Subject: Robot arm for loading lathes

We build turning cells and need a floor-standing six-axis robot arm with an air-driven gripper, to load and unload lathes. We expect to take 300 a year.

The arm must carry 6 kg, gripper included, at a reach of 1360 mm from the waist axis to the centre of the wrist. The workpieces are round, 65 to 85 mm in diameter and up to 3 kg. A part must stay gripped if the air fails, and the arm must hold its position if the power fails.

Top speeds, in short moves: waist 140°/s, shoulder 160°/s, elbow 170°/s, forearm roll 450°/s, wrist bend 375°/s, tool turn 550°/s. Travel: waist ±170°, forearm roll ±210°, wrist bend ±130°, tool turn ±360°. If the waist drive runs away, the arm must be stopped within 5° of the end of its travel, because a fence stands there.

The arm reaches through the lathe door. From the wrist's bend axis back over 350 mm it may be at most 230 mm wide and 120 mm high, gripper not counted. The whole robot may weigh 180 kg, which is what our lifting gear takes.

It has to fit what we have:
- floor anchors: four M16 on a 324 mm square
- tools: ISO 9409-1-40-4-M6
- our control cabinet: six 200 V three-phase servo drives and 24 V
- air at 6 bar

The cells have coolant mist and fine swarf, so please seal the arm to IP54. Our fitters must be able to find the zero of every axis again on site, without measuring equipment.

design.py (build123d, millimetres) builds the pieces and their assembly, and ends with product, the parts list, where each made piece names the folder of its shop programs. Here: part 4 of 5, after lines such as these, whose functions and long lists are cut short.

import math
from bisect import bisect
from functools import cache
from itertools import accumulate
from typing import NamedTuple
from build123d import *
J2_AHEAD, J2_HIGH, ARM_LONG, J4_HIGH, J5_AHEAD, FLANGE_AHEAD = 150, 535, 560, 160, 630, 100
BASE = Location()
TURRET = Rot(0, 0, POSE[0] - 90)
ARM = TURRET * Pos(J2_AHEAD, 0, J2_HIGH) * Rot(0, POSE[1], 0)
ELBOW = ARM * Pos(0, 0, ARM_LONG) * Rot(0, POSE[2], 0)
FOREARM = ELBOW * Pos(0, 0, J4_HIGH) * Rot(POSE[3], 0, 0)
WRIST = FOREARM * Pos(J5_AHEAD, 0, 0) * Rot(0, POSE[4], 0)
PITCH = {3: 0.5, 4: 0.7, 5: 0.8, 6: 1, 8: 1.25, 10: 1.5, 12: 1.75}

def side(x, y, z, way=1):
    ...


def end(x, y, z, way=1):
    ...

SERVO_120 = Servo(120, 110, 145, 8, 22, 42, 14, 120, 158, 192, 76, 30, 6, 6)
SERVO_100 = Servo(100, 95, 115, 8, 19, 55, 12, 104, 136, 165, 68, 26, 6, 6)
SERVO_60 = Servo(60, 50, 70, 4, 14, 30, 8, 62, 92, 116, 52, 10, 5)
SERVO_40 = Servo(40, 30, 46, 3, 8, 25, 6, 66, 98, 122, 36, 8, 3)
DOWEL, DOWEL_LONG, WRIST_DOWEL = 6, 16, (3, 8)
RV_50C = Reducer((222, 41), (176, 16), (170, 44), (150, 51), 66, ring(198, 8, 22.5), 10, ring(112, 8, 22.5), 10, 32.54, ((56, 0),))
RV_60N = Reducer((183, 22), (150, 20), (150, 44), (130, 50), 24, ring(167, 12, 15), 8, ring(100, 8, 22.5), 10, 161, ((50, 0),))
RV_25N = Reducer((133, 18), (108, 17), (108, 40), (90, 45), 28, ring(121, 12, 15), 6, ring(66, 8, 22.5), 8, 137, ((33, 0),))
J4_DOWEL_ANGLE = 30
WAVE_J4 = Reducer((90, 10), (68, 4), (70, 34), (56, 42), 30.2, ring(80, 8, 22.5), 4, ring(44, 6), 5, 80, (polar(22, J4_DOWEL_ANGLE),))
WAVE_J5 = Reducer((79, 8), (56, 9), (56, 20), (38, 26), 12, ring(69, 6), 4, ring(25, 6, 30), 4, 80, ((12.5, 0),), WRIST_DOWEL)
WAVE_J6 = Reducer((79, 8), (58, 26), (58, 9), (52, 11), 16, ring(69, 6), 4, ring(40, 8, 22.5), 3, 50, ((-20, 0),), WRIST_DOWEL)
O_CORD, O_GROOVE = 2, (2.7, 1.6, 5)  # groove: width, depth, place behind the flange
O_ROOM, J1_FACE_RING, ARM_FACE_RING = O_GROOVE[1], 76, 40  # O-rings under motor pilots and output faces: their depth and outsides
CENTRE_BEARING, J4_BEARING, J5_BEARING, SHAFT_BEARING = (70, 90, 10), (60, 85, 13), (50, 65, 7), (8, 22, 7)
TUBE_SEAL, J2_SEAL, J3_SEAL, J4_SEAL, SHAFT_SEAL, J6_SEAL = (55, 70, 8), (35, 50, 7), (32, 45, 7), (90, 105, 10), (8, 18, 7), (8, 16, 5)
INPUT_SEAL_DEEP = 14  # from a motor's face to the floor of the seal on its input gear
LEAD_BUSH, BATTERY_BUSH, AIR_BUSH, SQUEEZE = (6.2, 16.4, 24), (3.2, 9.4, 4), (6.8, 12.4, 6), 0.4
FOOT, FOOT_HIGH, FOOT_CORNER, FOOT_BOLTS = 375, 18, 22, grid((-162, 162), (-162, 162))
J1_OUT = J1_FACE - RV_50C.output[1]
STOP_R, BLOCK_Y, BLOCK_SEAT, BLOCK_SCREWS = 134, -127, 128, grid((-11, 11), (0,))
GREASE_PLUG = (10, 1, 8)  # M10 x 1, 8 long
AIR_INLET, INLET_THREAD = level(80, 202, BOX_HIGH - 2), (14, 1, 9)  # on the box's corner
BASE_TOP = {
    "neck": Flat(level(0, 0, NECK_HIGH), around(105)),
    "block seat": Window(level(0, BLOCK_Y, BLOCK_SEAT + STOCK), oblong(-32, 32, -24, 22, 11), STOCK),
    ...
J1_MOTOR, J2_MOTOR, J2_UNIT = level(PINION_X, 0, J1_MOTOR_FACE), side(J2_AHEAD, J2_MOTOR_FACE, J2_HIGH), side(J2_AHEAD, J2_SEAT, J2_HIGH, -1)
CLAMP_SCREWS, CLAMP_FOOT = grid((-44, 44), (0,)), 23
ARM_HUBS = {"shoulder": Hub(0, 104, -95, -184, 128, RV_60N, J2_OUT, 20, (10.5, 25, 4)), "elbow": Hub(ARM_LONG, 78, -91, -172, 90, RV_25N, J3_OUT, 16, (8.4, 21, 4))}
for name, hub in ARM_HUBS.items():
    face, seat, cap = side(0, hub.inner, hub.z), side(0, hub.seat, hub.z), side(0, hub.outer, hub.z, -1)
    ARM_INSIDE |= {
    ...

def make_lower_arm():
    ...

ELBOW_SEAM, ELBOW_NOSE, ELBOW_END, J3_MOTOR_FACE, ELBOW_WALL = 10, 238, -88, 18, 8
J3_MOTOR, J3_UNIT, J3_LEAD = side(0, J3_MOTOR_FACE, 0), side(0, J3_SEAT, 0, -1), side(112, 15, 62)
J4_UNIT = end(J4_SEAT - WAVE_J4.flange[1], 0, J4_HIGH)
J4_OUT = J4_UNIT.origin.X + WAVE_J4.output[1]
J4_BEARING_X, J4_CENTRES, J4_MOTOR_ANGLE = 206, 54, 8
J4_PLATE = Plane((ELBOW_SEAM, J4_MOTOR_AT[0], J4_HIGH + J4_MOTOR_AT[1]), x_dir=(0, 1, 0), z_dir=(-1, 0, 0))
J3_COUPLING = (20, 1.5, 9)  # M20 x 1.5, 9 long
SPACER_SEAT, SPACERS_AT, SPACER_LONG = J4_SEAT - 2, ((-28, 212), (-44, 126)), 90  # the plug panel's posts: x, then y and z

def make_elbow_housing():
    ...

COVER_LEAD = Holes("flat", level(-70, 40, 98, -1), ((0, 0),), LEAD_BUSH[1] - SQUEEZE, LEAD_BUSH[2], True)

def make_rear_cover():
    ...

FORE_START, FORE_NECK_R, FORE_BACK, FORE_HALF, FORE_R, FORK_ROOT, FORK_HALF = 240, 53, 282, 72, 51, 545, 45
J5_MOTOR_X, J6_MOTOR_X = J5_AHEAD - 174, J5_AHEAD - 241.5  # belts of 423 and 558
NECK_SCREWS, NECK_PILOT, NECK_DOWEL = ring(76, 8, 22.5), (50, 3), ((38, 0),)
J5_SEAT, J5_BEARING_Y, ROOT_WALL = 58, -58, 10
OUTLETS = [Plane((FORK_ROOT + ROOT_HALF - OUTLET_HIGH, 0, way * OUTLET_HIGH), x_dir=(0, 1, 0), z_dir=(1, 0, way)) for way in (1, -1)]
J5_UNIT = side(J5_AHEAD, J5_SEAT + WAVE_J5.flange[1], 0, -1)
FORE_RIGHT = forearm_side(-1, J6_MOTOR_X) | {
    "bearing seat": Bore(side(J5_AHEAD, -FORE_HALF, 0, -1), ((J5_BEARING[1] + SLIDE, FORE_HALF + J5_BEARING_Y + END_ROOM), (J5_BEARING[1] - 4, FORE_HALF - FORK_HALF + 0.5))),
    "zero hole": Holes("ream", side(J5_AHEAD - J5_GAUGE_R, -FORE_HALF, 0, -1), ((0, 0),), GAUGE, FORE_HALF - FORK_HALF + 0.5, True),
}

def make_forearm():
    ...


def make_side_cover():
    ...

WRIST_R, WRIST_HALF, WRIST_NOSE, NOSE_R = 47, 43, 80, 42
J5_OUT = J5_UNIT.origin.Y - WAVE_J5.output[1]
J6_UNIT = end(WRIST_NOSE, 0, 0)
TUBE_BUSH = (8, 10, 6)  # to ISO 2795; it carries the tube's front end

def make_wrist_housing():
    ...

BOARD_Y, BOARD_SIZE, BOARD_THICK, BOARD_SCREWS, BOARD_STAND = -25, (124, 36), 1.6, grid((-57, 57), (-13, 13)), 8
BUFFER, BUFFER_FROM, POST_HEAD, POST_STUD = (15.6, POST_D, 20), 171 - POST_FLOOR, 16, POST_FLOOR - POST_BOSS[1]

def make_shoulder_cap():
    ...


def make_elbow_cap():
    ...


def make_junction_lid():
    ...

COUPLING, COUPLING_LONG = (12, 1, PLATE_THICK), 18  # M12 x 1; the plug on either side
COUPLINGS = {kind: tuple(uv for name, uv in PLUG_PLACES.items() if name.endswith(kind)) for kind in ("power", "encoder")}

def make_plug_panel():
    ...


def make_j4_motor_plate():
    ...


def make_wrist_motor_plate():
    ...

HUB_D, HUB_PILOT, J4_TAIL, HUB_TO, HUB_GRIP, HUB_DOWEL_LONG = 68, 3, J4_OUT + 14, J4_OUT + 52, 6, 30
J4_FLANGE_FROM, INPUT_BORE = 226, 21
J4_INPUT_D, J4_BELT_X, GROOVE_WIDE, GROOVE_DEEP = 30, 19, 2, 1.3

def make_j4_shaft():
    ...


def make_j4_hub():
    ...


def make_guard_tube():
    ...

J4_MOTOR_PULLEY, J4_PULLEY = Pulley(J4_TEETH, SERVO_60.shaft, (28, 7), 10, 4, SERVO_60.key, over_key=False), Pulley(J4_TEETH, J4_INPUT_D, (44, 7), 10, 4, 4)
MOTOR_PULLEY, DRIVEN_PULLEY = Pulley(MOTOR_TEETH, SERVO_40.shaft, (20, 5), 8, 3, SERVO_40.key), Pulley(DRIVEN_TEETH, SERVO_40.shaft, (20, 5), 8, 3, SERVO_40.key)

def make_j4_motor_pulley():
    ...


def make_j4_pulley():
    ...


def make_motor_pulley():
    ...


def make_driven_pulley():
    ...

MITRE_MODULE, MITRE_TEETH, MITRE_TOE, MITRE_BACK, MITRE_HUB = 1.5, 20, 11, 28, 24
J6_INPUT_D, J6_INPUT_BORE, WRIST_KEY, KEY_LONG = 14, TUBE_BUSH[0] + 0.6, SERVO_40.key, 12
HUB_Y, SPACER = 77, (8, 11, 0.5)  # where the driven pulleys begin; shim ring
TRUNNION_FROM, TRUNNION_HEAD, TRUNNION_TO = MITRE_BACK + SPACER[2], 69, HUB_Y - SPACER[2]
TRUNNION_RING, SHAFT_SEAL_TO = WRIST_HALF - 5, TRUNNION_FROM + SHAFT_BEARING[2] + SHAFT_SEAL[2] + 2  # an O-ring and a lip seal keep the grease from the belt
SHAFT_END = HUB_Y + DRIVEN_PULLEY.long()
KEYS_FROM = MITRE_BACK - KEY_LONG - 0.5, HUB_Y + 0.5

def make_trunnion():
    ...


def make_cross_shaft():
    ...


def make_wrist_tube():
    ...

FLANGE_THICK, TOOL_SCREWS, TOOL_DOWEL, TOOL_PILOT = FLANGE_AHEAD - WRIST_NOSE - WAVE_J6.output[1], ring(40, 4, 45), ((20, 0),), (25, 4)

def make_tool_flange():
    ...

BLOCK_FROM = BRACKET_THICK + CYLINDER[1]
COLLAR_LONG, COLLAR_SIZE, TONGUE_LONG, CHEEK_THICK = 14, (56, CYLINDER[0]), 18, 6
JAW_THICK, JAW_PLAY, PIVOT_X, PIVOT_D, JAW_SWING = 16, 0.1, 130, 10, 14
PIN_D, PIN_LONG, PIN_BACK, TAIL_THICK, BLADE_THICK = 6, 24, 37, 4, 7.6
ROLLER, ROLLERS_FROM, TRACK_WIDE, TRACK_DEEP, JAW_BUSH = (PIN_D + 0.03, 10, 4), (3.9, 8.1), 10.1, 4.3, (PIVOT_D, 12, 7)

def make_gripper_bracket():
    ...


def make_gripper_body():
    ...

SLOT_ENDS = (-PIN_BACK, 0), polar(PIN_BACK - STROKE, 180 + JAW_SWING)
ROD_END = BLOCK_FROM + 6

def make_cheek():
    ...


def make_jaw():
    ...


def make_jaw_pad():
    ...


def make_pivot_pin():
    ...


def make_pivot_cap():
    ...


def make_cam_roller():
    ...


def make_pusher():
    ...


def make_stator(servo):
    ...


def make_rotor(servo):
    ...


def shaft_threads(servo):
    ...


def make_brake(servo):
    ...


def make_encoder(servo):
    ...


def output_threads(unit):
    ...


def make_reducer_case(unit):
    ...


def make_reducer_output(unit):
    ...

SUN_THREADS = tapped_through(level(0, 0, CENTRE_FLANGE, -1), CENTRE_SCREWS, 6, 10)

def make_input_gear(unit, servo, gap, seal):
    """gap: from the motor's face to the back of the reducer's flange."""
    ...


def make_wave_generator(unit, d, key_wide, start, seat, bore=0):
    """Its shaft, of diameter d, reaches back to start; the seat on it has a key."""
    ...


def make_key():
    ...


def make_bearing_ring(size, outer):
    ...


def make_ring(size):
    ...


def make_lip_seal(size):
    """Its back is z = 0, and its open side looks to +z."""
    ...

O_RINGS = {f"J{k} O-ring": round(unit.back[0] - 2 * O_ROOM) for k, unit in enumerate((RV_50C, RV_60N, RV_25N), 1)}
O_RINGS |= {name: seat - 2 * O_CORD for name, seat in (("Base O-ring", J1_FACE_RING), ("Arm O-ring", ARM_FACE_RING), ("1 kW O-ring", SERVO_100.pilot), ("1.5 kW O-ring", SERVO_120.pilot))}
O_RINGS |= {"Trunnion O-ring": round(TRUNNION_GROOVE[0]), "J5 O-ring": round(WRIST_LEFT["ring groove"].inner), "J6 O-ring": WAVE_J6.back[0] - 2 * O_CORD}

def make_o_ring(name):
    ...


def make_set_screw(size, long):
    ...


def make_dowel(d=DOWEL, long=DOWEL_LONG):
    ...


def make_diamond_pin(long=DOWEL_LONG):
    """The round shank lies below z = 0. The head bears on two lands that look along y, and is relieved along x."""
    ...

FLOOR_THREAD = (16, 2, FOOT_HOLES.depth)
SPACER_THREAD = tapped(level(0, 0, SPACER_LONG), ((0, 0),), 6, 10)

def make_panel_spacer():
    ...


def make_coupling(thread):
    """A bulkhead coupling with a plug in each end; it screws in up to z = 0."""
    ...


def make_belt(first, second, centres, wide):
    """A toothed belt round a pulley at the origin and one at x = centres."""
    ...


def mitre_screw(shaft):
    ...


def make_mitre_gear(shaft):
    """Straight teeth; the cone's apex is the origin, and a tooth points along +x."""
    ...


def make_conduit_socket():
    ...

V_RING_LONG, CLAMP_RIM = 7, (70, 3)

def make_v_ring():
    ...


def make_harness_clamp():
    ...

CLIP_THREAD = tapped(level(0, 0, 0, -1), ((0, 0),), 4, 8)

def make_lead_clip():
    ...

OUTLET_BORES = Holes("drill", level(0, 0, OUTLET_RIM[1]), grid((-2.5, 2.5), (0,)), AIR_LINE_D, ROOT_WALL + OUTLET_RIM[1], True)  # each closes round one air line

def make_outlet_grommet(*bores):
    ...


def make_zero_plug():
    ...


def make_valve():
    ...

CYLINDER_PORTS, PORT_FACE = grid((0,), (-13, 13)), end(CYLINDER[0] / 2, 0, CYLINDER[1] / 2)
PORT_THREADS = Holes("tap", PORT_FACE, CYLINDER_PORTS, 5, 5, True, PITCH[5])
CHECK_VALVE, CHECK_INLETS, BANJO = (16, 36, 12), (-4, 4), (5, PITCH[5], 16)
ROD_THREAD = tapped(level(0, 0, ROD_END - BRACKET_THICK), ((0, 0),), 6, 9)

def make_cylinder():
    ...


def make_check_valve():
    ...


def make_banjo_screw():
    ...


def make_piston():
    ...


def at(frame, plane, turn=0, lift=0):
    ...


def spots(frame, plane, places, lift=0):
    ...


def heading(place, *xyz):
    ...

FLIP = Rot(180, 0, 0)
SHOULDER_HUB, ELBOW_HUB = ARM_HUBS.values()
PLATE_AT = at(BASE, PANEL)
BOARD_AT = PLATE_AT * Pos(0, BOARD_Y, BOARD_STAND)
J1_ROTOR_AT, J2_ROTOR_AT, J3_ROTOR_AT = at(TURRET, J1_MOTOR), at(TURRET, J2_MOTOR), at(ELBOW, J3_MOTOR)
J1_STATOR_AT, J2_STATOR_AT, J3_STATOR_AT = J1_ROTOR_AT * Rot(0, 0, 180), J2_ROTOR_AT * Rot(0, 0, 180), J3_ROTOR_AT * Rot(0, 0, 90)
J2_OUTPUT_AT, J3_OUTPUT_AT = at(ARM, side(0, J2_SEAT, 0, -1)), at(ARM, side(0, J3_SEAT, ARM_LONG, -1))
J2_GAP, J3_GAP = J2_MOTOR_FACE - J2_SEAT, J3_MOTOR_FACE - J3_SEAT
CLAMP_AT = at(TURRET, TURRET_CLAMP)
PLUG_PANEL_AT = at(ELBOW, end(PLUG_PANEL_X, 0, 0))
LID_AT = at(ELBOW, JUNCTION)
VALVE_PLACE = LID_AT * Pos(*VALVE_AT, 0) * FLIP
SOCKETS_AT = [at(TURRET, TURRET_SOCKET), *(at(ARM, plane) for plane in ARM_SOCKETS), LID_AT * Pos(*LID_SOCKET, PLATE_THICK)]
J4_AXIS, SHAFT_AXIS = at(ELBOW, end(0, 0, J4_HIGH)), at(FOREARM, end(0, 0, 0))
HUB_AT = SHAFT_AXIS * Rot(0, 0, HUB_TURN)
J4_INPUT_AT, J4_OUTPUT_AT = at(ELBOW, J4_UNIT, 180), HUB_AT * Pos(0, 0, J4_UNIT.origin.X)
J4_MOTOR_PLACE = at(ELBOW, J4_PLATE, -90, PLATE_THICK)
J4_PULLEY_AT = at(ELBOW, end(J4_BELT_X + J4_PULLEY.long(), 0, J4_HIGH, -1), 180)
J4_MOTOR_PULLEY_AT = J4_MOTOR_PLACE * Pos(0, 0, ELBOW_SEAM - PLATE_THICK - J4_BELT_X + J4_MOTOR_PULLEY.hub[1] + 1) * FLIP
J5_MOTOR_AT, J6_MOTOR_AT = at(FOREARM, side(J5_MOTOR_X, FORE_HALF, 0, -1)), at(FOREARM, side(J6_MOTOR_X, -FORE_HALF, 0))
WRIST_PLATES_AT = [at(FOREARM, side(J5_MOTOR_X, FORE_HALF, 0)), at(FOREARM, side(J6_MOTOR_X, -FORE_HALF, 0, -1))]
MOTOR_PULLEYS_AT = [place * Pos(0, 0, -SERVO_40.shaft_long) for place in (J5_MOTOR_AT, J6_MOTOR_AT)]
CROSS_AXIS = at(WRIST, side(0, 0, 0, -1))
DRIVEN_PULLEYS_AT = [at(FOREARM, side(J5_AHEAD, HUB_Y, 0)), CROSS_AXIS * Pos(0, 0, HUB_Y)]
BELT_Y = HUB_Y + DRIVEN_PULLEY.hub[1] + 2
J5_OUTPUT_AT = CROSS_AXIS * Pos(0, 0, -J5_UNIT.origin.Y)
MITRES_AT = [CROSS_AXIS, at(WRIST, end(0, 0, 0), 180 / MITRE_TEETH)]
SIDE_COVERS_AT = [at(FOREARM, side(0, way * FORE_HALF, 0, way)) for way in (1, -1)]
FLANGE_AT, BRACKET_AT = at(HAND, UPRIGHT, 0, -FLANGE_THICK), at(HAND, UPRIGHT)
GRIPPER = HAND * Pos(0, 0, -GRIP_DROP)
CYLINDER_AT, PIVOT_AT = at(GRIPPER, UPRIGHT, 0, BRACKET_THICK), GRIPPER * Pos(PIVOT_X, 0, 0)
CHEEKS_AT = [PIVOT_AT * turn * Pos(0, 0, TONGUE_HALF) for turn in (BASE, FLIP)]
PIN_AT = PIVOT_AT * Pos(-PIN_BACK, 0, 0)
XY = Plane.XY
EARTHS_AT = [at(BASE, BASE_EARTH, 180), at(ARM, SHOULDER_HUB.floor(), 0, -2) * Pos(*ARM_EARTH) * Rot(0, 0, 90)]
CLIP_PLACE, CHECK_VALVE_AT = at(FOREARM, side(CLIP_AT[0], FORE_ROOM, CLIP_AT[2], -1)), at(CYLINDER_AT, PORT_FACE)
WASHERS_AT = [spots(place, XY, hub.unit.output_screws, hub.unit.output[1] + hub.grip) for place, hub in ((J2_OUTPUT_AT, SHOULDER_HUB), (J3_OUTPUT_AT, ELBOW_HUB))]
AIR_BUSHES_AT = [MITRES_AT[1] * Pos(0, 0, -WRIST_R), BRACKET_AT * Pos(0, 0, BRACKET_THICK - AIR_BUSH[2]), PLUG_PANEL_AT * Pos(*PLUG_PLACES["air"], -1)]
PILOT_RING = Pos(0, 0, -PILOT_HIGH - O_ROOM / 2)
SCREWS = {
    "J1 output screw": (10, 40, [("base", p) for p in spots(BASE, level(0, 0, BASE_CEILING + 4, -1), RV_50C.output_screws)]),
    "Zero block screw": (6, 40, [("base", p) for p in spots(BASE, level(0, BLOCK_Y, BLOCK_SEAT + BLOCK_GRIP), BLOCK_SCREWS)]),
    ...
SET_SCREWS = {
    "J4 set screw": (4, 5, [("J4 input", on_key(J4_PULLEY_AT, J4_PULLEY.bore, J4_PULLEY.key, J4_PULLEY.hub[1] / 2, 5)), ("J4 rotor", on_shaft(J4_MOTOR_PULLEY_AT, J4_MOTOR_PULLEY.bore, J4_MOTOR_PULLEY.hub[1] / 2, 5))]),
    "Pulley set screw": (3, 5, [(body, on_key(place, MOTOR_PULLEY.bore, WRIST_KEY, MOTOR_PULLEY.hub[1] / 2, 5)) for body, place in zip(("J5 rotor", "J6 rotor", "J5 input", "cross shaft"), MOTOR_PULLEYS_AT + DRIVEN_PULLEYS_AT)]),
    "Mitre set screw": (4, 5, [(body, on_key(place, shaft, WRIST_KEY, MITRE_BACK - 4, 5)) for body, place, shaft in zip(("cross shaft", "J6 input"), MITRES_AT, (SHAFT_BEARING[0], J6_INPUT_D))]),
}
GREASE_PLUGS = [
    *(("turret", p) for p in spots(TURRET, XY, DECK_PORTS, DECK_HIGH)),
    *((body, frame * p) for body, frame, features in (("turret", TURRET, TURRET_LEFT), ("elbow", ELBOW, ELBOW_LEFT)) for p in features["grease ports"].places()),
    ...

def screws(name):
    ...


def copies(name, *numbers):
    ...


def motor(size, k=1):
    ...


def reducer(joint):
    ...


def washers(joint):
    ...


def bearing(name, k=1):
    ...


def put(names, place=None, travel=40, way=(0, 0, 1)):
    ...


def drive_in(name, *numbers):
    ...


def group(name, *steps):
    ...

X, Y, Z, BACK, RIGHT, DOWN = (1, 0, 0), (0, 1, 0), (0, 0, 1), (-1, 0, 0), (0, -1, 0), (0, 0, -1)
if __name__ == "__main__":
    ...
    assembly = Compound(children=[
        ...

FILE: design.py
        *[p * make_stator(SERVO_100) for p in (J1_STATOR_AT, J3_STATOR_AT)],  # 1 kW stator
        *[p * make_rotor(SERVO_100) for p in (J1_ROTOR_AT, J3_ROTOR_AT)],  # 1 kW rotor
        *[p * make_brake(SERVO_100) for p in (J1_STATOR_AT, J3_STATOR_AT)],  # 1 kW brake
        *[p * make_encoder(SERVO_100) for p in (J1_STATOR_AT, J3_STATOR_AT)],  # 1 kW encoder
        *[p * PILOT_RING * make_o_ring("1 kW O-ring") for p in (J1_ROTOR_AT, J3_ROTOR_AT)],  # 1 kW O-ring
        J2_ROTOR_AT * PILOT_RING * make_o_ring("1.5 kW O-ring"),  # 1.5 kW O-ring-1
        J2_STATOR_AT * make_stator(SERVO_120),  # 1.5 kW stator-1
        J2_ROTOR_AT * make_rotor(SERVO_120),  # 1.5 kW rotor-1
        J2_STATOR_AT * make_brake(SERVO_120),  # 1.5 kW brake-1
        J2_STATOR_AT * make_encoder(SERVO_120),  # 1.5 kW encoder-1
        at(TURRET, J2_UNIT) * make_reducer_case(RV_60N),  # J2 reducer case-1
        J2_OUTPUT_AT * make_reducer_output(RV_60N),  # J2 reducer output-1
        at(TURRET, J2_UNIT) * make_input_gear(RV_60N, SERVO_120, J2_GAP, J2_SEAL),  # J2 reducer input-1
        J2_ROTOR_AT * Pos(0, 0, J2_SEAL[2] - INPUT_SEAL_DEEP) * FLIP * make_lip_seal(J2_SEAL),  # J2 seal-1
        at(TURRET, J2_UNIT, 0, -O_GROOVE[2]) * make_o_ring("J2 O-ring"),  # J2 O-ring-1
        ARM * make_lower_arm(),  # Lower arm-1
        *[at(ARM, side(0, hub.seat - O_ROOM / 2, hub.z)) * make_o_ring("Arm O-ring") for hub in ARM_HUBS.values()],  # Arm O-ring
        *[p * make_ring(SHOULDER_HUB.washer) for p in WASHERS_AT[0]],  # J2 washer
        *[p * make_ring(ELBOW_HUB.washer) for p in WASHERS_AT[1]],  # J3 washer
        at(ARM, side(0, SHOULDER_HUB.outer, SHOULDER_HUB.z, -1)) * make_shoulder_cap(),  # Shoulder cap-1
        at(ARM, side(0, ELBOW_HUB.outer, ELBOW_HUB.z, -1)) * make_elbow_cap(),  # Elbow cap-1
        *[p * make_conduit_socket() for p in SOCKETS_AT],  # Conduit socket
        CLAMP_AT * make_harness_clamp(),  # Harness clamp-1
        CLAMP_AT * Pos(0, 0, CLAMP_FOOT - 5 - V_RING_LONG) * make_v_ring(),  # Tube V-ring-1
        at(ELBOW, J3_UNIT) * make_reducer_case(RV_25N),  # J3 reducer case-1
        J3_OUTPUT_AT * make_reducer_output(RV_25N),  # J3 reducer output-1
        at(ELBOW, J3_UNIT) * make_input_gear(RV_25N, SERVO_100, J3_GAP, J3_SEAL),  # J3 reducer input-1
        J3_ROTOR_AT * Pos(0, 0, J3_SEAL[2] - INPUT_SEAL_DEEP) * FLIP * make_lip_seal(J3_SEAL),  # J3 seal-1
        at(ELBOW, J3_UNIT, 0, -O_GROOVE[2]) * make_o_ring("J3 O-ring"),  # J3 O-ring-1
        ELBOW * make_elbow_housing(),  # Elbow housing-1
        ELBOW * make_rear_cover(),  # Rear cover-1
        at(ELBOW, COVER_LEAD.plane, 0, -LEAD_BUSH[2]) * make_ring(LEAD_BUSH),  # Lead grommet-1
        at(ELBOW, J3_LEAD) * make_coupling(J3_COUPLING),  # J3 coupling-1
        *[p * make_panel_spacer() for p in spots(ELBOW, end(SPACER_SEAT, 0, 0, -1), [(y, -z) for y, z in SPACERS_AT])],  # Panel spacer
        PLUG_PANEL_AT * make_plug_panel(),  # Plug panel-1
        *[p * FLIP * make_coupling(COUPLING) for p in spots(PLUG_PANEL_AT, XY, COUPLINGS["power"])],  # Power coupling
        *[p * FLIP * make_coupling(COUPLING) for p in spots(PLUG_PANEL_AT, XY, COUPLINGS["encoder"])],  # Signal coupling
        LID_AT * make_junction_lid(),  # Junction lid-1
        VALVE_PLACE * make_valve(),  # Air valve-1
        J4_INPUT_AT * make_reducer_case(WAVE_J4),  # J4 reducer case-1
        J4_OUTPUT_AT * make_reducer_output(WAVE_J4),  # J4 reducer output-1
        J4_INPUT_AT * make_wave_generator(WAVE_J4, J4_INPUT_D, J4_PULLEY.key, J4_BELT_X - J4_UNIT.origin.X, J4_PULLEY.long(), INPUT_BORE),  # J4 reducer input-1
        at(ELBOW, J4_PLATE) * make_j4_motor_plate(),  # J4 motor plate-1
        J4_MOTOR_PLACE * make_stator(SERVO_60),  # 200 W stator-1
        J4_MOTOR_PLACE * make_rotor(SERVO_60),  # 200 W rotor-1
        J4_MOTOR_PLACE * make_brake(SERVO_60),  # 200 W brake-1
        J4_MOTOR_PLACE * make_encoder(SERVO_60),  # 200 W encoder-1
        J4_MOTOR_PULLEY_AT * make_j4_motor_pulley(),  # J4 motor pulley-1
        J4_PULLEY_AT * make_j4_pulley(),  # J4 pulley-1
        J4_AXIS * Pos(0, 0, J4_BELT_X + 0.5) * Rot(0, 0, J4_MOTOR_ANGLE) * make_belt(J4_PULLEY, J4_MOTOR_PULLEY, J4_CENTRES, 9),  # J4 belt-1
        HUB_AT * make_j4_shaft(),  # J4 shaft-1
        HUB_AT * make_j4_hub(),  # J4 hub-1
        HUB_AT * Pos(*WAVE_J4.dowel[0], J4_OUT) * Rot(0, 0, J4_DOWEL_ANGLE) * FLIP * make_diamond_pin(HUB_DOWEL_LONG),  # Hub dowel-1
        SHAFT_AXIS * make_guard_tube(),  # Guard tube-1
        SHAFT_AXIS * Pos(0, 0, J4_BEARING_X) * make_bearing_ring(J4_BEARING, False),  # J4 bearing inner ring-1
        J4_AXIS * Pos(0, 0, J4_BEARING_X) * make_bearing_ring(J4_BEARING, True),  # J4 bearing outer ring-1
        J4_AXIS * Pos(0, 0, ELBOW_NOSE - 1) * FLIP * make_lip_seal(J4_SEAL),  # J4 seal-1
        FOREARM * make_forearm(),  # Forearm-1
        *[p * make_side_cover() for p in SIDE_COVERS_AT],  # Side cover
        at(FOREARM, OUTLETS[0]) * make_outlet_grommet(OUTLET_BORES),  # Outlet grommet-1
        at(FOREARM, OUTLETS[1]) * make_outlet_grommet(),  # Blind grommet-1
        at(FOREARM, FORE_RIGHT["zero hole"].plane) * make_zero_plug(),  # Zero plug-1
        CLIP_PLACE * make_lead_clip(),  # Lead clamp-1
        *[p * make_wrist_motor_plate() for p in WRIST_PLATES_AT],  # Wrist motor plate
        *[p * make_stator(SERVO_40) for p in (J5_MOTOR_AT, J6_MOTOR_AT)],  # 100 W stator
        *[p * make_rotor(SERVO_40) for p in (J5_MOTOR_AT, J6_MOTOR_AT)],  # 100 W rotor
        *[p * make_brake(SERVO_40) for p in (J5_MOTOR_AT, J6_MOTOR_AT)],  # 100 W brake
        *[p * make_encoder(SERVO_40) for p in (J5_MOTOR_AT, J6_MOTOR_AT)],  # 100 W encoder
        *[p * make_motor_pulley() for p in MOTOR_PULLEYS_AT],  # Motor pulley
        *[p * make_driven_pulley() for p in DRIVEN_PULLEYS_AT],  # Driven pulley
        at(FOREARM, side(J5_MOTOR_X, BELT_Y, 0)) * make_belt(MOTOR_PULLEY, DRIVEN_PULLEY, J5_AHEAD - J5_MOTOR_X, 6),  # J5 belt-1
        at(FOREARM, side(J6_MOTOR_X, -BELT_Y, 0, -1)) * make_belt(MOTOR_PULLEY, DRIVEN_PULLEY, J5_AHEAD - J6_MOTOR_X, 6),  # J6 belt-1
        at(FOREARM, J5_UNIT) * make_reducer_case(WAVE_J5),  # J5 reducer case-1
        J5_OUTPUT_AT * make_reducer_output(WAVE_J5),  # J5 reducer output-1
        at(FOREARM, J5_UNIT) * make_wave_generator(WAVE_J5, SERVO_40.shaft, WRIST_KEY, J5_UNIT.origin.Y - SHAFT_END, DRIVEN_PULLEY.long()),  # J5 reducer input-1
        WRIST * make_wrist_housing(),  # Wrist housing-1
        CROSS_AXIS * make_trunnion(),  # Trunnion-1
        CROSS_AXIS * Pos(0, 0, TRUNNION_RING) * make_o_ring("Trunnion O-ring"),  # Trunnion O-ring-1
        CROSS_AXIS * Pos(0, 0, SHAFT_SEAL_TO) * FLIP * make_lip_seal(SHAFT_SEAL),  # Shaft seal-1
        CROSS_AXIS * Pos(0, 0, O_ROOM / 2 - J5_OUT) * make_o_ring("J5 O-ring"),  # J5 O-ring-1
        at(WRIST, J6_UNIT, 0, -WAVE_J6.back[1] - O_ROOM / 2) * make_o_ring("J6 O-ring"),  # J6 O-ring-1
        FLANGE_AT * Pos(0, 0, -1.2) * FLIP * make_lip_seal(J6_SEAL),  # J6 seal-1
        *[CROSS_AXIS * Pos(0, 0, z) * make_key() for z in KEYS_FROM],  # Key
        CROSS_AXIS * Pos(0, 0, -J5_BEARING_Y) * make_bearing_ring(J5_BEARING, False),  # J5 bearing inner ring-1
        CROSS_AXIS * Pos(0, 0, -J5_BEARING_Y) * make_bearing_ring(J5_BEARING, True),  # J5 bearing outer ring-1
        CROSS_AXIS * make_cross_shaft(),  # Cross shaft-1
        *[CROSS_AXIS * Pos(0, 0, z) * make_bearing_ring(SHAFT_BEARING, False) for z in (TRUNNION_FROM, TRUNNION_TO - SHAFT_BEARING[2])],  # Shaft bearing inner ring
        *[CROSS_AXIS * Pos(0, 0, z) * make_bearing_ring(SHAFT_BEARING, True) for z in (TRUNNION_FROM, TRUNNION_TO - SHAFT_BEARING[2])],  # Shaft bearing outer ring
        *[CROSS_AXIS * Pos(0, 0, z) * make_ring(SPACER) for z in (MITRE_BACK, TRUNNION_TO)],  # Shim
        MITRES_AT[0] * make_mitre_gear(SHAFT_BEARING[0]),  # Mitre gear-1
        MITRES_AT[1] * make_mitre_gear(J6_INPUT_D),  # J6 mitre gear-1
        MITRES_AT[1] * make_wrist_tube(),  # Wrist tube-1
        *[p * make_ring(AIR_BUSH) for p in AIR_BUSHES_AT],  # Air grommet
        at(WRIST, J6_UNIT) * make_reducer_case(WAVE_J6),  # J6 reducer case-1
        FLANGE_AT * Pos(0, 0, -WAVE_J6.output[1]) * make_reducer_output(WAVE_J6),  # J6 reducer output-1
        MITRES_AT[1] * Pos(0, 0, WRIST_NOSE) * make_wave_generator(WAVE_J6, J6_INPUT_D, WRIST_KEY, MITRE_TOE - WRIST_NOSE, MITRE_BACK - MITRE_TOE, J6_INPUT_BORE),  # J6 reducer input-1
        FLANGE_AT * make_tool_flange(),  # Tool flange-1
        FLANGE_AT * Pos(0, 0, FLANGE_THICK - TOOL_PILOT[1] - TUBE_BUSH[2]) * make_ring(TUBE_BUSH),  # Tube bush-1
        BRACKET_AT * make_gripper_bracket(),  # Gripper bracket-1
        CYLINDER_AT * make_cylinder(),  # Cylinder barrel-1
        CYLINDER_AT * make_piston(),  # Cylinder piston-1
        at(GRIPPER, end(BLOCK_FROM, 0, 0)) * make_gripper_body(),  # Gripper body-1
        at(GRIPPER, end(ROD_END, 0, 0)) * make_pusher(),  # Pusher-1
        *[p * make_cheek() for p in CHEEKS_AT],  # Cheek
        *[PIVOT_AT * turn * make_jaw() for turn in (BASE, FLIP)],  # Jaw
        *[PIVOT_AT * turn * make_jaw_pad() for turn in (BASE, FLIP)],  # Jaw pad
        CHEEKS_AT[0] * Pos(0, 0, CHEEK_THICK) * FLIP * make_pivot_pin(),  # Pivot pin-1
        CHEEKS_AT[1] * Pos(0, 0, CHEEK_THICK) * make_pivot_cap(),  # Pivot cap-1
        Pos(*RV_50C.dowel[0], J1_OUT) * make_diamond_pin(),  # Diamond pin-1
        J2_OUTPUT_AT * Pos(*RV_60N.dowel[0], RV_60N.output[1]) * FLIP * make_diamond_pin(),  # Diamond pin-2
        J3_OUTPUT_AT * Pos(*RV_25N.dowel[0], RV_25N.output[1]) * FLIP * make_diamond_pin(),  # Diamond pin-3
        SHAFT_AXIS * Pos(*NECK_DOWEL[0], FORE_START - DOWEL_LONG / 2) * make_dowel(),  # Dowel-1
        BRACKET_AT * Pos(*TOOL_DOWEL[0], -DOWEL_LONG / 2) * make_dowel(),  # Dowel-2
        Pos(0, BLOCK_Y, BLOCK_SEAT - DOWEL_LONG / 2) * make_dowel(),  # Dowel-3
        J5_OUTPUT_AT * Pos(*WAVE_J5.dowel[0], WAVE_J5.output[1] - WRIST_DOWEL[1] / 2) * make_dowel(*WRIST_DOWEL),  # Wrist dowel-1
        FLANGE_AT * Pos(*WAVE_J6.dowel[0], -WRIST_DOWEL[1] / 2) * make_dowel(*WRIST_DOWEL),  # Wrist dowel-2
        PIN_AT * Pos(0, 0, -PIN_LONG / 2) * make_dowel(PIN_D, PIN_LONG),  # Cam pin-1
        *[PIN_AT * turn * Pos(0, 0, z) * make_cam_roller() for z in ROLLERS_FROM for turn in (BASE, FLIP)],  # Cam roller
        *[PIVOT_AT * turn * Pos(0, 0, -JAW_THICK / 4 - JAW_BUSH[2] / 2) * make_ring(JAW_BUSH) for turn in (BASE, FLIP)],  # Jaw bush
        CHECK_VALVE_AT * make_check_valve(),  # Check valve-1
        *[p * make_banjo_screw() for p in spots(CHECK_VALVE_AT, XY, CYLINDER_PORTS, CHECK_VALVE[2])],  # Banjo screw
        *[p * make_set_screw(GREASE_PLUG[0], GREASE_PLUG[2]) for _, p in GREASE_PLUGS],  # Grease plug
        *screws("J1 output screw"),  # J1 output screw
        *screws("Zero block screw"),  # Zero block screw
        *screws("Plate screw"),  # Plate screw
        *screws("Connector screw"),  # Connector screw
        *screws("Board screw"),  # Board screw
        *screws("Cell cover screw"),  # Cell cover screw
        *screws("Loop screw"),  # Loop screw
        *screws("Clamp screw"),  # Clamp screw
        *screws("Earth screw"),  # Earth screw
        *screws("J1 case screw"),  # J1 case screw
        *screws("Dog screw"),  # Dog screw
        *screws("Centre gear screw"),  # Centre gear screw
        *screws("Pinion screw"),  # Pinion screw
        *screws("Main motor screw"),  # Main motor screw
        *screws("Input gear screw"),  # Input gear screw
        *screws("J2 case screw"),  # J2 case screw
        *screws("J2 output screw"),  # J2 output screw
        *screws("J3 case screw"),  # J3 case screw
        *screws("J3 output screw"),  # J3 output screw
        *screws("Cap screw"),  # Cap screw
        *screws("Socket screw"),  # Socket screw
        *screws("Lid socket screw"),  # Lid socket screw
        *screws("Lid screw"),  # Lid screw
        *screws("Valve screw"),  # Valve screw
        *screws("J4 case screw"),  # J4 case screw
        *screws("J4 output screw"),  # J4 output screw
        *screws("J4 cross screw"),  # J4 cross screw
        *screws("Plug panel screw"),  # Plug panel screw
        *screws("Clip screw"),  # Clip screw
        *screws("J4 motor screw"),  # J4 motor screw
        *screws("J4 plate screw"),  # J4 plate screw
        *screws("Rear cover screw"),  # Rear cover screw
        *screws("Neck screw"),  # Neck screw
        *screws("J5 case screw"),  # J5 case screw
        *screws("J5 output screw"),  # J5 output screw
        *screws("Wrist motor screw"),  # Wrist motor screw
        *screws("Wrist plate screw"),  # Wrist plate screw
        *screws("Side cover screw"),  # Side cover screw
        *screws("Trunnion screw"),  # Trunnion screw
        *screws("J6 case screw"),  # J6 case screw
        *screws("Flange screw"),  # Flange screw
        *screws("Tool screw"),  # Tool screw
        *screws("Cylinder screw"),  # Cylinder screw
        *screws("Cheek screw"),  # Cheek screw
        *screws("Pivot screw"),  # Pivot screw
        *screws("J4 set screw"),  # J4 set screw
        *screws("Pulley set screw"),  # Pulley set screw
        *screws("Mitre set screw"),  # Mitre set screw
    ])

    BLUE, BLACK, STEEL = "#1470c8 paint", "black paint", "steel"
    # The iron castings are stress-relieved and the A356 ones aged to T6 before they are milled; their steps leave this out
    MADE = {
        "Base": ("cast iron", BLUE), "Turret": ("cast iron", BLUE), "Lower arm": ("aluminium A356", BLUE), "Elbow housing": ("aluminium A356", BLUE), "Rear cover": ("aluminium A356", BLUE),
        "Forearm": ("aluminium A356", BLUE), "Side cover": ("aluminium A356", BLUE), "Wrist housing": ("aluminium A356", BLUE),
        "Connector plate": ("mild steel S235", BLUE), "Shoulder cap": ("aluminium 5052-H32", BLUE), "Elbow cap": ("aluminium 5052-H32", BLUE), "Junction lid": ("aluminium 5052-H32", BLUE),
        "J4 motor plate": ("mild steel S235", "zinc steel"), "Wrist motor plate": ("mild steel S235", "zinc steel"), "Battery board": ("FR4", "green"),
        "Zero block": ("steel C45", "blackened steel"), "Stop dog": ("steel C45", "blackened steel"), "Stop post": ("structural steel S355", "blackened steel"), "Cable tube": ("steel C45", "blackened steel"),
        "Centre gear": ("case-hardening steel 16MnCr5", STEEL), "J1 pinion": ("case-hardening steel 16MnCr5", STEEL), "J4 shaft": ("alloy steel 42CrMo4", "blackened steel"), "Guard tube": ("acetal (POM)", "white plastic"),
        "J4 motor pulley": ("aluminium 6061-T6", "aluminium"), "J4 pulley": ("aluminium 6061-T6", "aluminium"), "Motor pulley": ("aluminium 6061-T6", "aluminium"), "Driven pulley": ("aluminium 6061-T6", "aluminium"),
        "Trunnion": ("steel C45", "blackened steel"), "Cross shaft": ("alloy steel 42CrMo4", STEEL), "Wrist tube": ("stainless steel 304", "stainless steel"), "Tool flange": ("steel C45", "blackened steel"),
        "Gripper bracket": ("aluminium 6061-T6", BLACK), "Gripper body": ("aluminium 6061-T6", BLACK), "Cheek": ("steel C45", "blackened steel"),
        "Jaw": ("steel C45", "blackened steel"), "Pivot pin": ("alloy steel 42CrMo4", "blackened steel"), "Pivot cap": ("steel C45", "blackened steel"), "Pusher": ("alloy steel 42CrMo4", STEEL),
        "Cam roller": ("bearing steel 100Cr6", STEEL), "J4 hub": ("steel C45", "blackened steel"), "Hub dowel": ("alloy steel 42CrMo4", STEEL), "Plug panel": ("mild steel S235", "zinc steel"),
    }
    pieces = {name: {"folder": name.lower().replace(" ", "_"), "material": material, "finish": finish} for name, (material, finish) in MADE.items()}
    pieces["Base"]["threads"] = BASE_TOP["stop post"].threads()
    pieces["Stop post"]["threads"] = [{"male": True, "d": 12, "pitch": PITCH[12], "from": [0, 0, -3], "to": [0, 0, -POST_STUD]}]

    def bought(name, finish, material, grams, *holes, male=None):
        threads = [t for h in holes for t in h.threads()] + ([{"male": True, "d": male[0], "pitch": male[1], "from": [0, 0, 0], "to": [0, 0, -male[2]]}] if male else [])
        return {"bought": name, "finish": finish, "material": material, "grams": grams} | ({"threads": threads} if threads else {})

    for size, servo, torque, grams in (("1.5 kW", SERVO_120, 4.78, (4000, 1500, 1100, 400)), ("1 kW", SERVO_100, 3.18, (2500, 950, 750, 300)), ("200 W", SERVO_60, 0.64, (680, 230, 300, 90)), ("100 W", SERVO_40, 0.32, (360, 110, 160, 50))):
        unit = f"AC servo motor 200 V {size}, {torque} Nm at 3000 rpm, top speed {5000 if servo.face > 60 else 6000} rpm, {servo.face} frame, with key, oil seal, 24 V brake and absolute encoder"
        for part, g in zip(("stator", "rotor", "brake", "encoder"), grams):
            pieces[f"{size} {part}"] = bought(unit, STEEL if part == "rotor" else "#1c1a1a paint", "steel", g, *shaft_threads(servo) * (part == "rotor"))
    for joint, unit, name, grams in (("J1", RV_50C, "hollow cycloidal reducer RV-50C, 32.54:1, 490 Nm", (7200, 6300, 1100)), ("J2", RV_60N, "cycloidal reducer RV-60N, 161:1, 600 Nm", (2600, 3700, 350)),
                                     ("J3", RV_25N, "cycloidal reducer RV-25N, 137:1, 245 Nm", (1700, 2100, 300)), ("J4", WAVE_J4, "hollow strain wave reducer size 20, 80:1, 44 Nm", (620, 560, 200)),
                                     ("J5", WAVE_J5, "strain wave reducer size 17 with input shaft, 80:1, 22 Nm", (400, 240, 45)), ("J6", WAVE_J6, "strain wave reducer size 17 with hollow input shaft, 50:1, 16 Nm", (260, 400, 60))):
        for part, g, holes in zip(("case", "output", "input"), grams, ([], [output_threads(unit)], [SUN_THREADS] * (unit is RV_50C))):
            pieces[f"{joint} reducer {part}"] = bought(name, "blackened steel" if part == "case" else STEEL, "steel", g, *holes)
    pieces |= {name: {"bought": f"ORING {bore}x{O_CORD}"} for name, bore in O_RINGS.items()}
    for name, size, grams in (("Tube seal", TUBE_SEAL, 18), ("J2 seal", J2_SEAL, 11), ("J3 seal", J3_SEAL, 9), ("J4 seal", J4_SEAL, 38), ("Shaft seal", SHAFT_SEAL, 2), ("J6 seal", J6_SEAL, 1)):
        pieces[name] = bought("lip seal {} x {} x {} with dust lip, NBR".format(*size), "black rubber", "rubber NBR", grams)
    for name, code, grams in (("Centre bearing", "6814", 134), ("J4 bearing", "6912-2RS", 190), ("J5 bearing", "6810-2RS", 52)):
        pieces |= {f"{name} {which} ring": bought(f"ball bearing {code}", STEEL, "steel", grams / 2) for which in ("inner", "outer")}
    pieces |= {name: {"bought": f"ISO4762 M{size}x{long}", "finish": "blackened steel"} for name, (size, long, _) in SCREWS.items()}
    pieces |= {name: {"bought": f"ISO4026 M{size}x{long}"} for name, (size, long, _) in SET_SCREWS.items()}
    pieces |= {
        "Shaft bearing inner ring": {"bought": "BEARING 608"}, "Shaft bearing outer ring": {"bought": "BEARING 608"}, "Dowel": {"bought": f"ISO2338 {DOWEL}x{DOWEL_LONG}"}, "Standoff": {"bought": f"STANDOFF M3x{BOARD_STAND}"},
        "Shim": bought("shim ring 8 x 11 x 0.5", STEEL, "steel", 0.2), "Pinion washer": bought("large washer ISO 7094, 6.6 x 22 x 2", STEEL, "steel", 5),
        "Wrist dowel": {"bought": "ISO2338 {}x{}".format(*WRIST_DOWEL)}, "Floor bolt": bought("anchor screw M16 with hexagon head, for concrete", "blackened steel", "steel", 64, male=FLOOR_THREAD),
        "Diamond pin": bought(f"diamond locating pin {DOWEL} x {DOWEL_LONG}, hardened and ground, shank m6, head e7", STEEL, "steel", 2.8),

        "J2 washer": bought("hardened heavy washer DIN 7349, 10.5 x 25 x 4, 300 HV", STEEL, "steel", 13), "J3 washer": bought("hardened heavy washer DIN 7349, 8.4 x 21 x 4, 300 HV", STEEL, "steel", 9),
        "Key": bought("parallel key DIN 6885 A, 3 x 3 x 12", STEEL, "steel", 0.8), "Panel spacer": bought("hexagon spacer M6 x 90, male and female", "zinc steel", "steel", 60, SPACER_THREAD, male=(6, PITCH[6], 10)),
        "Stop buffer": bought("polyurethane buffer sleeve 16 x 22 x 20", "black rubber", "TPU", 4),
        "Grease plug": bought("screw plug DIN 906 M10 x 1", "blackened steel", "steel", 4, male=GREASE_PLUG),
        "J4 belt": bought("timing belt HTD 240-3M-9", "black rubber", "rubber CR", 5), "J5 belt": bought("timing belt HTD 423-3M-6", "black rubber", "rubber CR", 6), "J6 belt": bought("timing belt HTD 558-3M-6", "black rubber", "rubber CR", 8),
        "Mitre gear": bought("hardened mitre gear, module 1.5, 20 teeth, bore 8 with keyway", STEEL, "steel", 56, mitre_screw(SHAFT_BEARING[0])),
        "J6 mitre gear": bought("hardened mitre gear, module 1.5, 20 teeth, bore 14 with keyway", STEEL, "steel", 42, mitre_screw(J6_INPUT_D)),
        "Tube bush": bought("sintered bronze bush 8 x 10 x 6", "bronze", "sintered bronze", 1), "Cam pin": bought("hardened dowel pin ISO 8734, 6 x 24", STEEL, "bearing steel 100Cr6", 5.3),
        "Jaw pad": bought("rubber strip 2 x 15, NBR 70 Shore A, cut to length", "black rubber", "rubber NBR", 2), "Jaw bush": bought("PTFE-lined plain bush ISO 3547, 10 x 12 x 7", "bronze", "sintered bronze", 2),
        "Earth lug": bought("angled ring terminal M5, for 2.5 mm2", "tin", "copper", 1), "Toothed washer": bought("toothed lock washer DIN 6798 A 5.3", "zinc steel", "spring steel", 0.2),
        "Tube V-ring": bought("V-ring seal for a 55 shaft, NBR", "black rubber", "rubber NBR", 6),
        "Harness clamp": bought("rubber-lined cable clamp for a 36 bundle, on two feet, with a flat rim of 70", "black plastic", "PA6", 30), "Lead grommet": bought("slit rubber cable grommet, 6 in 16", "black rubber", "rubber NBR", 5),
        "Battery grommet": bought("slit rubber cable grommet, 3 in 9", "black rubber", "rubber NBR", 0.3), "Air grommet": bought("rubber grommet, 7 in 12", "black rubber", "rubber NBR", 1),
        "Conduit socket": bought("split flanged socket with strain relief clamp, for 28 corrugated conduit", "black plastic", "PA6", 22), "Mouth bush": bought("cable bushing, 44 in 55", "black plastic", "PA6", 9),
        "Loop clamp": bought("two-piece hose clamp DIN 3015-1, group 5, for 36", "black plastic", "PP", 60), "Loop guide": bought("two-piece hose clamp DIN 3015-1, group 5, for 42", "black plastic", "PP", 55),
        "Lead clamp": bought("hinged stand-off cable clamp for a 14 bundle, M4", "black plastic", "PA6", 3, CLIP_THREAD), "Cell cover": bought("flanged cover 132 x 44 x 30 with a gasket, ABS V-0", "black plastic", "ABS", 35),
        "Power coupling": bought("keyed bulkhead connector M12, 5 poles and earth, 630 V 8 A, with both plugs", "black plastic", "brass", 22, male=COUPLING),
        "Signal coupling": bought("keyed bulkhead connector M12, 8 poles, screened, 30 V 2 A, with both plugs", "black plastic", "brass", 20, male=COUPLING),
        "J3 coupling": bought("keyed bulkhead connector M20, 5 poles and earth, 630 V 20 A, with both plugs", "black plastic", "brass", 60, male=J3_COUPLING),
        "Connector": bought("heavy-duty connector, size 16 B bulkhead housing, 72 poles and earth, 250 V 10 A, keyed", "grey paint", "aluminium", 290),
        "Air inlet": bought("bulkhead air coupling M14 x 1, push-in for 6 tube", "blackened steel", "brass", 70, male=INLET_THREAD),
        "Outlet grommet": bought("two-hole rubber grommet with a rim of 28, 2 x 3 in 22", "black rubber", "rubber NBR", 7), "Blind grommet": bought("blind rubber grommet with a rim of 28, in 22", "black rubber", "rubber NBR", 7),
        "Zero plug": bought("blind rubber grommet with a rim of 8, in 4", "black rubber", "rubber NBR", 0.3),
        "Check valve": bought("double pilot-operated check valve, 10 bar, M5 banjo, push-in for 3 tube, with manual release", BLACK, "aluminium", 18), "Banjo screw": bought("banjo screw M5 with sealing rings", "brass", "brass", 4, male=BANJO),
        "Air valve": bought("5/2 double solenoid valve 24 V 1 W, 7 bar, with push-in ports and silencers", "grey plastic", "aluminium", 55),
        "Cylinder barrel": bought("compact air cylinder, bore 40, stroke 15, double acting", BLACK, "aluminium", 190, PORT_THREADS),
        "Cylinder piston": bought("compact air cylinder, bore 40, stroke 15, double acting", STEEL, "steel", 65, ROD_THREAD),
    }

    couplings = [*copies("Power coupling", 1, 2, 3), *copies("Signal coupling", 1, 2, 3, 4)]
    bodies = {
        "base": ["Base-1"],
        "turret": ["Turret-1", "Stop dog-1", "J1 reducer case-1", "J1 O-ring-1", "1 kW O-ring-1", "1.5 kW O-ring-1", "Centre bearing outer ring-1", "Tube seal-1", *motor("1 kW"), *motor("1.5 kW"), "J2 reducer case-1", "J2 O-ring-1", "J2 seal-1", "Conduit socket-1", "Harness clamp-1"],
        "J1 centre gear": ["Centre gear-1", "J1 reducer input-1", "Centre bearing inner ring-1"],
        "J1 rotor": ["1 kW rotor-1", "J1 pinion-1", "Pinion washer-1"],
        "J2 rotor": ["1.5 kW rotor-1", "J2 reducer input-1"],
        "lower arm": ["Lower arm-1", "J2 reducer output-1", "J3 reducer output-1", "Shoulder cap-1", "Elbow cap-1", *copies("Conduit socket", 2, 3), *copies("Diamond pin", 2, 3), *copies("Arm O-ring", 1, 2),
                      *washers("J2"), *washers("J3"), "Earth lug-2", "Toothed washer-2"],
        "elbow": ["Elbow housing-1", "Rear cover-1", "Lead grommet-1", "J3 coupling-1", "J3 seal-1", "Junction lid-1", "Air valve-1", "Air grommet-3", "Conduit socket-4", "J3 reducer case-1", "J3 O-ring-1", "1 kW O-ring-2", *motor("1 kW", 2),
                  "J4 reducer case-1", "J4 motor plate-1", *motor("200 W"), "J4 belt-1", "J4 bearing outer ring-1", "J4 seal-1", "Plug panel-1", *copies("Panel spacer", 1, 2), *couplings],
        "J3 rotor": ["1 kW rotor-2", "J3 reducer input-1"],
        "J4 input": ["J4 reducer input-1", "J4 pulley-1"],
        "J4 rotor": ["200 W rotor-1", "J4 motor pulley-1"],
        "forearm": ["Forearm-1", "J4 reducer output-1", "J4 hub-1", "Hub dowel-1", "J4 shaft-1", "Guard tube-1", "J4 bearing inner ring-1", "Dowel-1", *copies("Side cover", 1, 2), "Outlet grommet-1", "Blind grommet-1", "Zero plug-1", "Lead clamp-1", *copies("Wrist motor plate", 1, 2),
                    *motor("100 W"), *motor("100 W", 2), "J5 belt-1", "J6 belt-1", "J5 reducer case-1", "J5 bearing outer ring-1"],
        "J5 rotor": ["100 W rotor-1", "Motor pulley-1"],
        "J6 rotor": ["100 W rotor-2", "Motor pulley-2"],
        "J5 input": ["J5 reducer input-1", "Driven pulley-1"],
        "wrist": ["Wrist housing-1", "J5 reducer output-1", "Trunnion-1", "J5 bearing inner ring-1", *copies("Shaft bearing outer ring", 1, 2), "J6 reducer case-1", "Wrist tube-1", "Air grommet-1",
                  "Trunnion O-ring-1", "Shaft seal-1", "J5 O-ring-1", "J6 O-ring-1", "Wrist dowel-1"],
        "cross shaft": ["Cross shaft-1", "Driven pulley-2", "Mitre gear-1", *copies("Shaft bearing inner ring", 1, 2), *copies("Shim", 1, 2), *copies("Key", 1, 2)],
        "J6 input": ["J6 reducer input-1", "J6 mitre gear-1"],
        "hand": ["Tool flange-1", "Tube bush-1", "J6 reducer output-1", "Dowel-2", "Gripper bracket-1", "Air grommet-2", "Cylinder barrel-1", "Gripper body-1", *copies("Cheek", 1, 2), "Pivot pin-1", "Pivot cap-1",
                 "J6 seal-1", "Wrist dowel-2", "Check valve-1", *copies("Banjo screw", 1, 2)],
        "piston": ["Cylinder piston-1", "Pusher-1", "Cam pin-1", *copies("Cam roller", 1, 2, 3, 4)],
        "left jaw": ["Jaw-1", "Jaw pad-1", "Jaw bush-1"],
        "right jaw": ["Jaw-2", "Jaw pad-2", "Jaw bush-2"],
    }
    for name, places in [*((name, row[2]) for name, row in (SCREWS | SET_SCREWS).items()), ("Grease plug", GREASE_PLUGS)]:
        for k, (body, _) in enumerate(places, 1):
            bodies[body].append(f"{name}-{k}")

    def belt(joint):
        return {"put": [f"{joint} belt-1"], "in_place": "wound"}  # slipped over the pulleys with the motor plate slid in, then drawn tight

    def wrist_drive(k):
        return [group(f"wrist motor {k}", put([*motor("100 W", k), f"100 W rotor-{k}"]), put(f"Wrist motor plate-{k}", WRIST_PLATES_AT[k - 1]), drive_in("Wrist motor screw", *range(4 * k - 3, 4 * k + 1)),
                      put(f"Motor pulley-{k}", WRIST_PLATES_AT[k - 1]), drive_in("Pulley set screw", k)),
                put(f"@wrist motor {k}", WRIST_PLATES_AT[k - 1], 140), drive_in("Wrist plate screw", *range(4 * k - 3, 4 * k + 1)), belt(f"J{4 + k}")]

    def socket(k):
        return [put(f"Conduit socket-{k}", SOCKETS_AT[k - 1], 20), drive_in("Socket screw", 2 * k - 1, 2 * k) if k < 4 else drive_in("Lid socket screw")]

    def plugs(*numbers):
        return put(copies("Grease plug", *numbers), GREASE_PLUGS[numbers[0] - 1][1], 15)

    def earth(k):
        return [put(f"Earth lug-{k}", EARTHS_AT[k - 1], 15), put(f"Toothed washer-{k}", EARTHS_AT[k - 1], 15), drive_in("Earth screw", k)]

    def sealed(joint):
        return {"put": [f"{joint} O-ring-1"], "in_place": "opened"}

    def jaw(k):
        return group(f"jaw {k}", put(f"Jaw-{k}"), put(f"Jaw bush-{k}", PIVOT_AT, 15), put(f"Jaw pad-{k}", PIVOT_AT, 10, (RIGHT, Y)[k - 1]))

    def slot_way(way):
        (u0, v0), (u1, v1) = SLOT_ENDS
        return heading(PIVOT_AT, u1 - u0, way * (v1 - v0), 0)

    floor_bolts = copies("Floor bolt", 1, 2, 3, 4)
    order = [
        put("Base-1"), put("Cable tube-1", BASE, 30), put("Base O-ring-1", BASE, 140), put(["Diamond pin-1", "Dowel-3"], BASE, 20), put("Zero block-1", BASE, 20), drive_in("Zero block screw"), put("Stop post-1", BASE, 55), put("Stop buffer-1", BASE, 25), put("Air inlet-1", BASE, 15),
        put("Mouth bush-1", BASE, 15, DOWN), plugs(11),
        group("J1 gearing", put(reducer("J1")), sealed("J1"), put("Centre gear-1", BASE, 20), drive_in("Centre gear screw"), put(bearing("Centre bearing"), BASE, 20)),
        group("turret", put("Turret-1"), put("Tube seal-1", BASE, 80, DOWN), put("@J1 gearing", BASE, 70, DOWN), drive_in("J1 case screw"), put("Stop dog-1", BASE, 20, DOWN), drive_in("Dog screw")),
        put("@turret", BASE, 140), drive_in("J1 output screw"),
        # Soft sealing compound fills the harness clamp between the cables, and is no piece here
        put(["Loop clamp-1", "Loop guide-1"], BASE, 60, DOWN), drive_in("Loop screw"), put("Tube V-ring-1", BASE, 15), put("Harness clamp-1", CLAMP_AT, 20), drive_in("Clamp screw"), *earth(1),
        group("J1 motor", put([*motor("1 kW"), "1 kW rotor-1"]), put("J1 pinion-1", BASE, 60, DOWN), put("Pinion washer-1", BASE, 10, DOWN), drive_in("Pinion screw")),
        put("1 kW O-ring-1", BASE, 15), put("@J1 motor", BASE, 290), drive_in("Main motor screw", 1, 2, 3, 4), plugs(1, 2),
        put("J2 seal-1", TURRET, 20, Y), group("J2 gearing", put(reducer("J2")), sealed("J2")), put("@J2 gearing", TURRET, 120, RIGHT), drive_in("J2 case screw"),
        put("1.5 kW O-ring-1", TURRET, 15, Y), put([*motor("1.5 kW"), "1.5 kW rotor-1"], TURRET, 140, Y), drive_in("Main motor screw", 5, 6, 7, 8), drive_in("Input gear screw", 1), plugs(3, 4), *socket(1),
        group("lower arm", put("Lower arm-1"), put(copies("Diamond pin", 2, 3), ARM, 20, Y), put(copies("Arm O-ring", 1, 2), ARM, 15, Y), plugs(7, 8), *socket(2), *socket(3)), put("@lower arm", TURRET, 40, RIGHT),
        put(washers("J2"), ARM, 80, RIGHT), drive_in("J2 output screw"), *earth(2),
        group("J3 gearing", put(reducer("J3")), sealed("J3")),
        group("elbow", put("Elbow housing-1"), put("J3 seal-1", ELBOW, 20, Y), put("@J3 gearing", ELBOW, 120, RIGHT), drive_in("J3 case screw"), put("1 kW O-ring-2", ELBOW, 15, Y), put([*motor("1 kW", 2), "1 kW rotor-2"], ELBOW, 150, Y),
              drive_in("Main motor screw", 9, 10, 11, 12), drive_in("Input gear screw", 2), plugs(5, 6), put("J3 coupling-1", ELBOW, 35, Y), put("J4 seal-1", J4_AXIS, 20)),
        put("@elbow", ELBOW, 60, Y), put(washers("J3"), ARM, 80, RIGHT), drive_in("J3 output screw"),
        group("J4 shaft", put("J4 shaft-1"), put("Guard tube-1", SHAFT_AXIS, 30, DOWN)),
        group("J6 gearing", put(reducer("J6")), put("J6 seal-1", FLANGE_AT, 15), put("J6 mitre gear-1", MITRES_AT[1], 25, DOWN), drive_in("Mitre set screw", 2)),
        group("trunnion", put("Trunnion-1"), put(bearing("J5 bearing"), CROSS_AXIS, 45, DOWN), sealed("Trunnion"), put("Shaft seal-1", CROSS_AXIS, 20, DOWN), put(bearing("Shaft bearing", 1), CROSS_AXIS, 15, DOWN), put(bearing("Shaft bearing", 2), CROSS_AXIS, 15), put("Cross shaft-1", CROSS_AXIS, 80),
              put("Shim-1", CROSS_AXIS, 25, DOWN), put("Key-1", CROSS_AXIS, 10, X), put("Mitre gear-1", CROSS_AXIS, 25, DOWN), drive_in("Mitre set screw", 1), put("Shim-2", CROSS_AXIS, 20), put("Key-2", CROSS_AXIS, 10, X), put("Driven pulley-2", CROSS_AXIS, 20), drive_in("Pulley set screw", 4)),
        group("wrist", put("Wrist housing-1"), put("Air grommet-1", WRIST, 15, BACK), put("J5 O-ring-1", WRIST, 10, Y), put("J6 O-ring-1", WRIST, 35, X), plugs(9), plugs(10)),
        group("J5 gearing", put(reducer("J5")), put("Wrist dowel-1", CROSS_AXIS, 10)), group("flange", put("Tool flange-1"), put("Wrist dowel-2", FLANGE_AT, 10, DOWN), put("Tube bush-1", FLANGE_AT, 15)),
        group("forearm", put("Forearm-1"), put("Dowel-1", FOREARM, 20, BACK), put("@J4 shaft", FOREARM, 20, BACK), drive_in("Neck screw"), put(bearing("J4 bearing"), FOREARM, 225, BACK),
              put("Outlet grommet-1", at(FOREARM, OUTLETS[0]), 20), put("Blind grommet-1", at(FOREARM, OUTLETS[1]), 20), put("Lead clamp-1", FOREARM, 30, DOWN), drive_in("Clip screw"),
              put("@wrist", FOREARM, 110, X), put("@J5 gearing", FOREARM, 45, Y), drive_in("J5 case screw"), drive_in("J5 output screw"),
              put("Wrist tube-1", WRIST, 130, X), put("@J6 gearing", WRIST, 95, X), drive_in("J6 case screw"), put("@trunnion", CROSS_AXIS, 70), drive_in("Trunnion screw"), put("Driven pulley-1", FOREARM, 20, Y), drive_in("Pulley set screw", 3),
              *wrist_drive(1), *wrist_drive(2), put("@flange", FLANGE_AT, 15), drive_in("Flange screw")),
        group("J4 gearing", put(reducer("J4")), put("J4 hub-1", J4_AXIS, 15), put("Hub dowel-1", J4_AXIS, 65), drive_in("J4 output screw"), put("J4 pulley-1", J4_AXIS, 30, DOWN), drive_in("J4 set screw", 1)),
        put("@J4 gearing", J4_AXIS, 140, DOWN), drive_in("J4 case screw"), put("@forearm", J4_AXIS, 250), put(copies("J4 cross screw"), HUB_AT, 130, RIGHT), put("J4 belt-1", J4_AXIS, 30, DOWN),
        group("J4 motor", put([*motor("200 W"), "200 W rotor-1"]), put("J4 motor plate-1", J4_AXIS, 40), drive_in("J4 motor screw"), put("J4 motor pulley-1", J4_AXIS, 30), drive_in("J4 set screw", 2)),
        put("@J4 motor", J4_AXIS, 45, DOWN), drive_in("J4 plate screw"),
        group("plug panel", put("Plug panel-1"), put([*couplings, "Air grommet-3"], J4_AXIS, 30, DOWN)), put(copies("Panel spacer", 1, 2), J4_AXIS, 20, DOWN), put("@plug panel", J4_AXIS, 30, DOWN), drive_in("Plug panel screw"),
        group("lid", put("Junction lid-1"), put("Air valve-1", VALVE_PLACE, 15), drive_in("Valve screw"), *socket(4)), put("@lid", LID_AT, 30), drive_in("Lid screw"),
        group("plate", put("Connector plate-1"), put(copies("Standoff", 1, 2, 3, 4), PLATE_AT, 15, DOWN), put("Battery grommet-1", PLATE_AT, 10), put("Connector-1", PLATE_AT, 25), drive_in("Connector screw"), put("Battery board-1", BOARD_AT, 20), drive_in("Board screw")),
        put("@plate", PLATE_AT, 35), drive_in("Plate screw"), put("Cell cover-1", PLATE_AT, 35), drive_in("Cell cover screw"),
        # Caps, lid, plate and covers close on a bead of flange sealant, which is no piece here
        put(["Shoulder cap-1", "Elbow cap-1"], ARM, 40, RIGHT), drive_in("Cap screw"),
        group("rear cover", put("Rear cover-1"), put("Lead grommet-1", ELBOW, 30, DOWN)), put("@rear cover", J4_AXIS, 140, DOWN), drive_in("Rear cover screw"),
        put("Zero plug-1", FOREARM, 20, RIGHT),
        put("Side cover-1", SIDE_COVERS_AT[0], 35), drive_in("Side cover screw", *range(1, 7)), put("Side cover-2", SIDE_COVERS_AT[1], 35), drive_in("Side cover screw", *range(7, 13)),
        jaw(1), jaw(2),
        group("gripper", put(["Cylinder barrel-1", "Cylinder piston-1"]), put("Pusher-1", BRACKET_AT, 15), put("Gripper body-1", BRACKET_AT, 60), put("Gripper bracket-1", BRACKET_AT, 15, DOWN), drive_in("Cylinder screw"),
              put("Cam pin-1", PIN_AT, 20), *(put(f"Cam roller-{k}", PIN_AT, 15, (DOWN, Z)[k % 2]) for k in (1, 2, 3, 4)),
              put("@jaw 1", PIN_AT, 20, DOWN), put("@jaw 2", PIN_AT, 20), put("Cheek-1", CHEEKS_AT[0], 25), drive_in("Cheek screw", 1, 2), put("Cheek-2", CHEEKS_AT[1], 25), drive_in("Cheek screw", 3, 4),
              put("Pivot pin-1", CHEEKS_AT[0], 30), put("Pivot cap-1", CHEEKS_AT[1], 10), drive_in("Pivot screw"), put("Dowel-2", BRACKET_AT, 20, DOWN), put("Air grommet-2", BRACKET_AT, 10),
              put("Check valve-1", CHECK_VALVE_AT, 15), put(copies("Banjo screw", 1, 2), CHECK_VALVE_AT, 20)),
        put("@gripper", BRACKET_AT, 20), drive_in("Tool screw"),
        *({"put": [name], "path": [[0, 0, 30], [3 * x, 3 * y, 0]]} for name, (x, y) in zip(floor_bolts, FOOT_BOLTS)),
    ]

    product = {
        "name": "Six-axis industrial robot arm, 6 kg, 1360 mm, with air gripper",
        "yearly": 300,
        "pieces": pieces,
        "bodies": bodies,
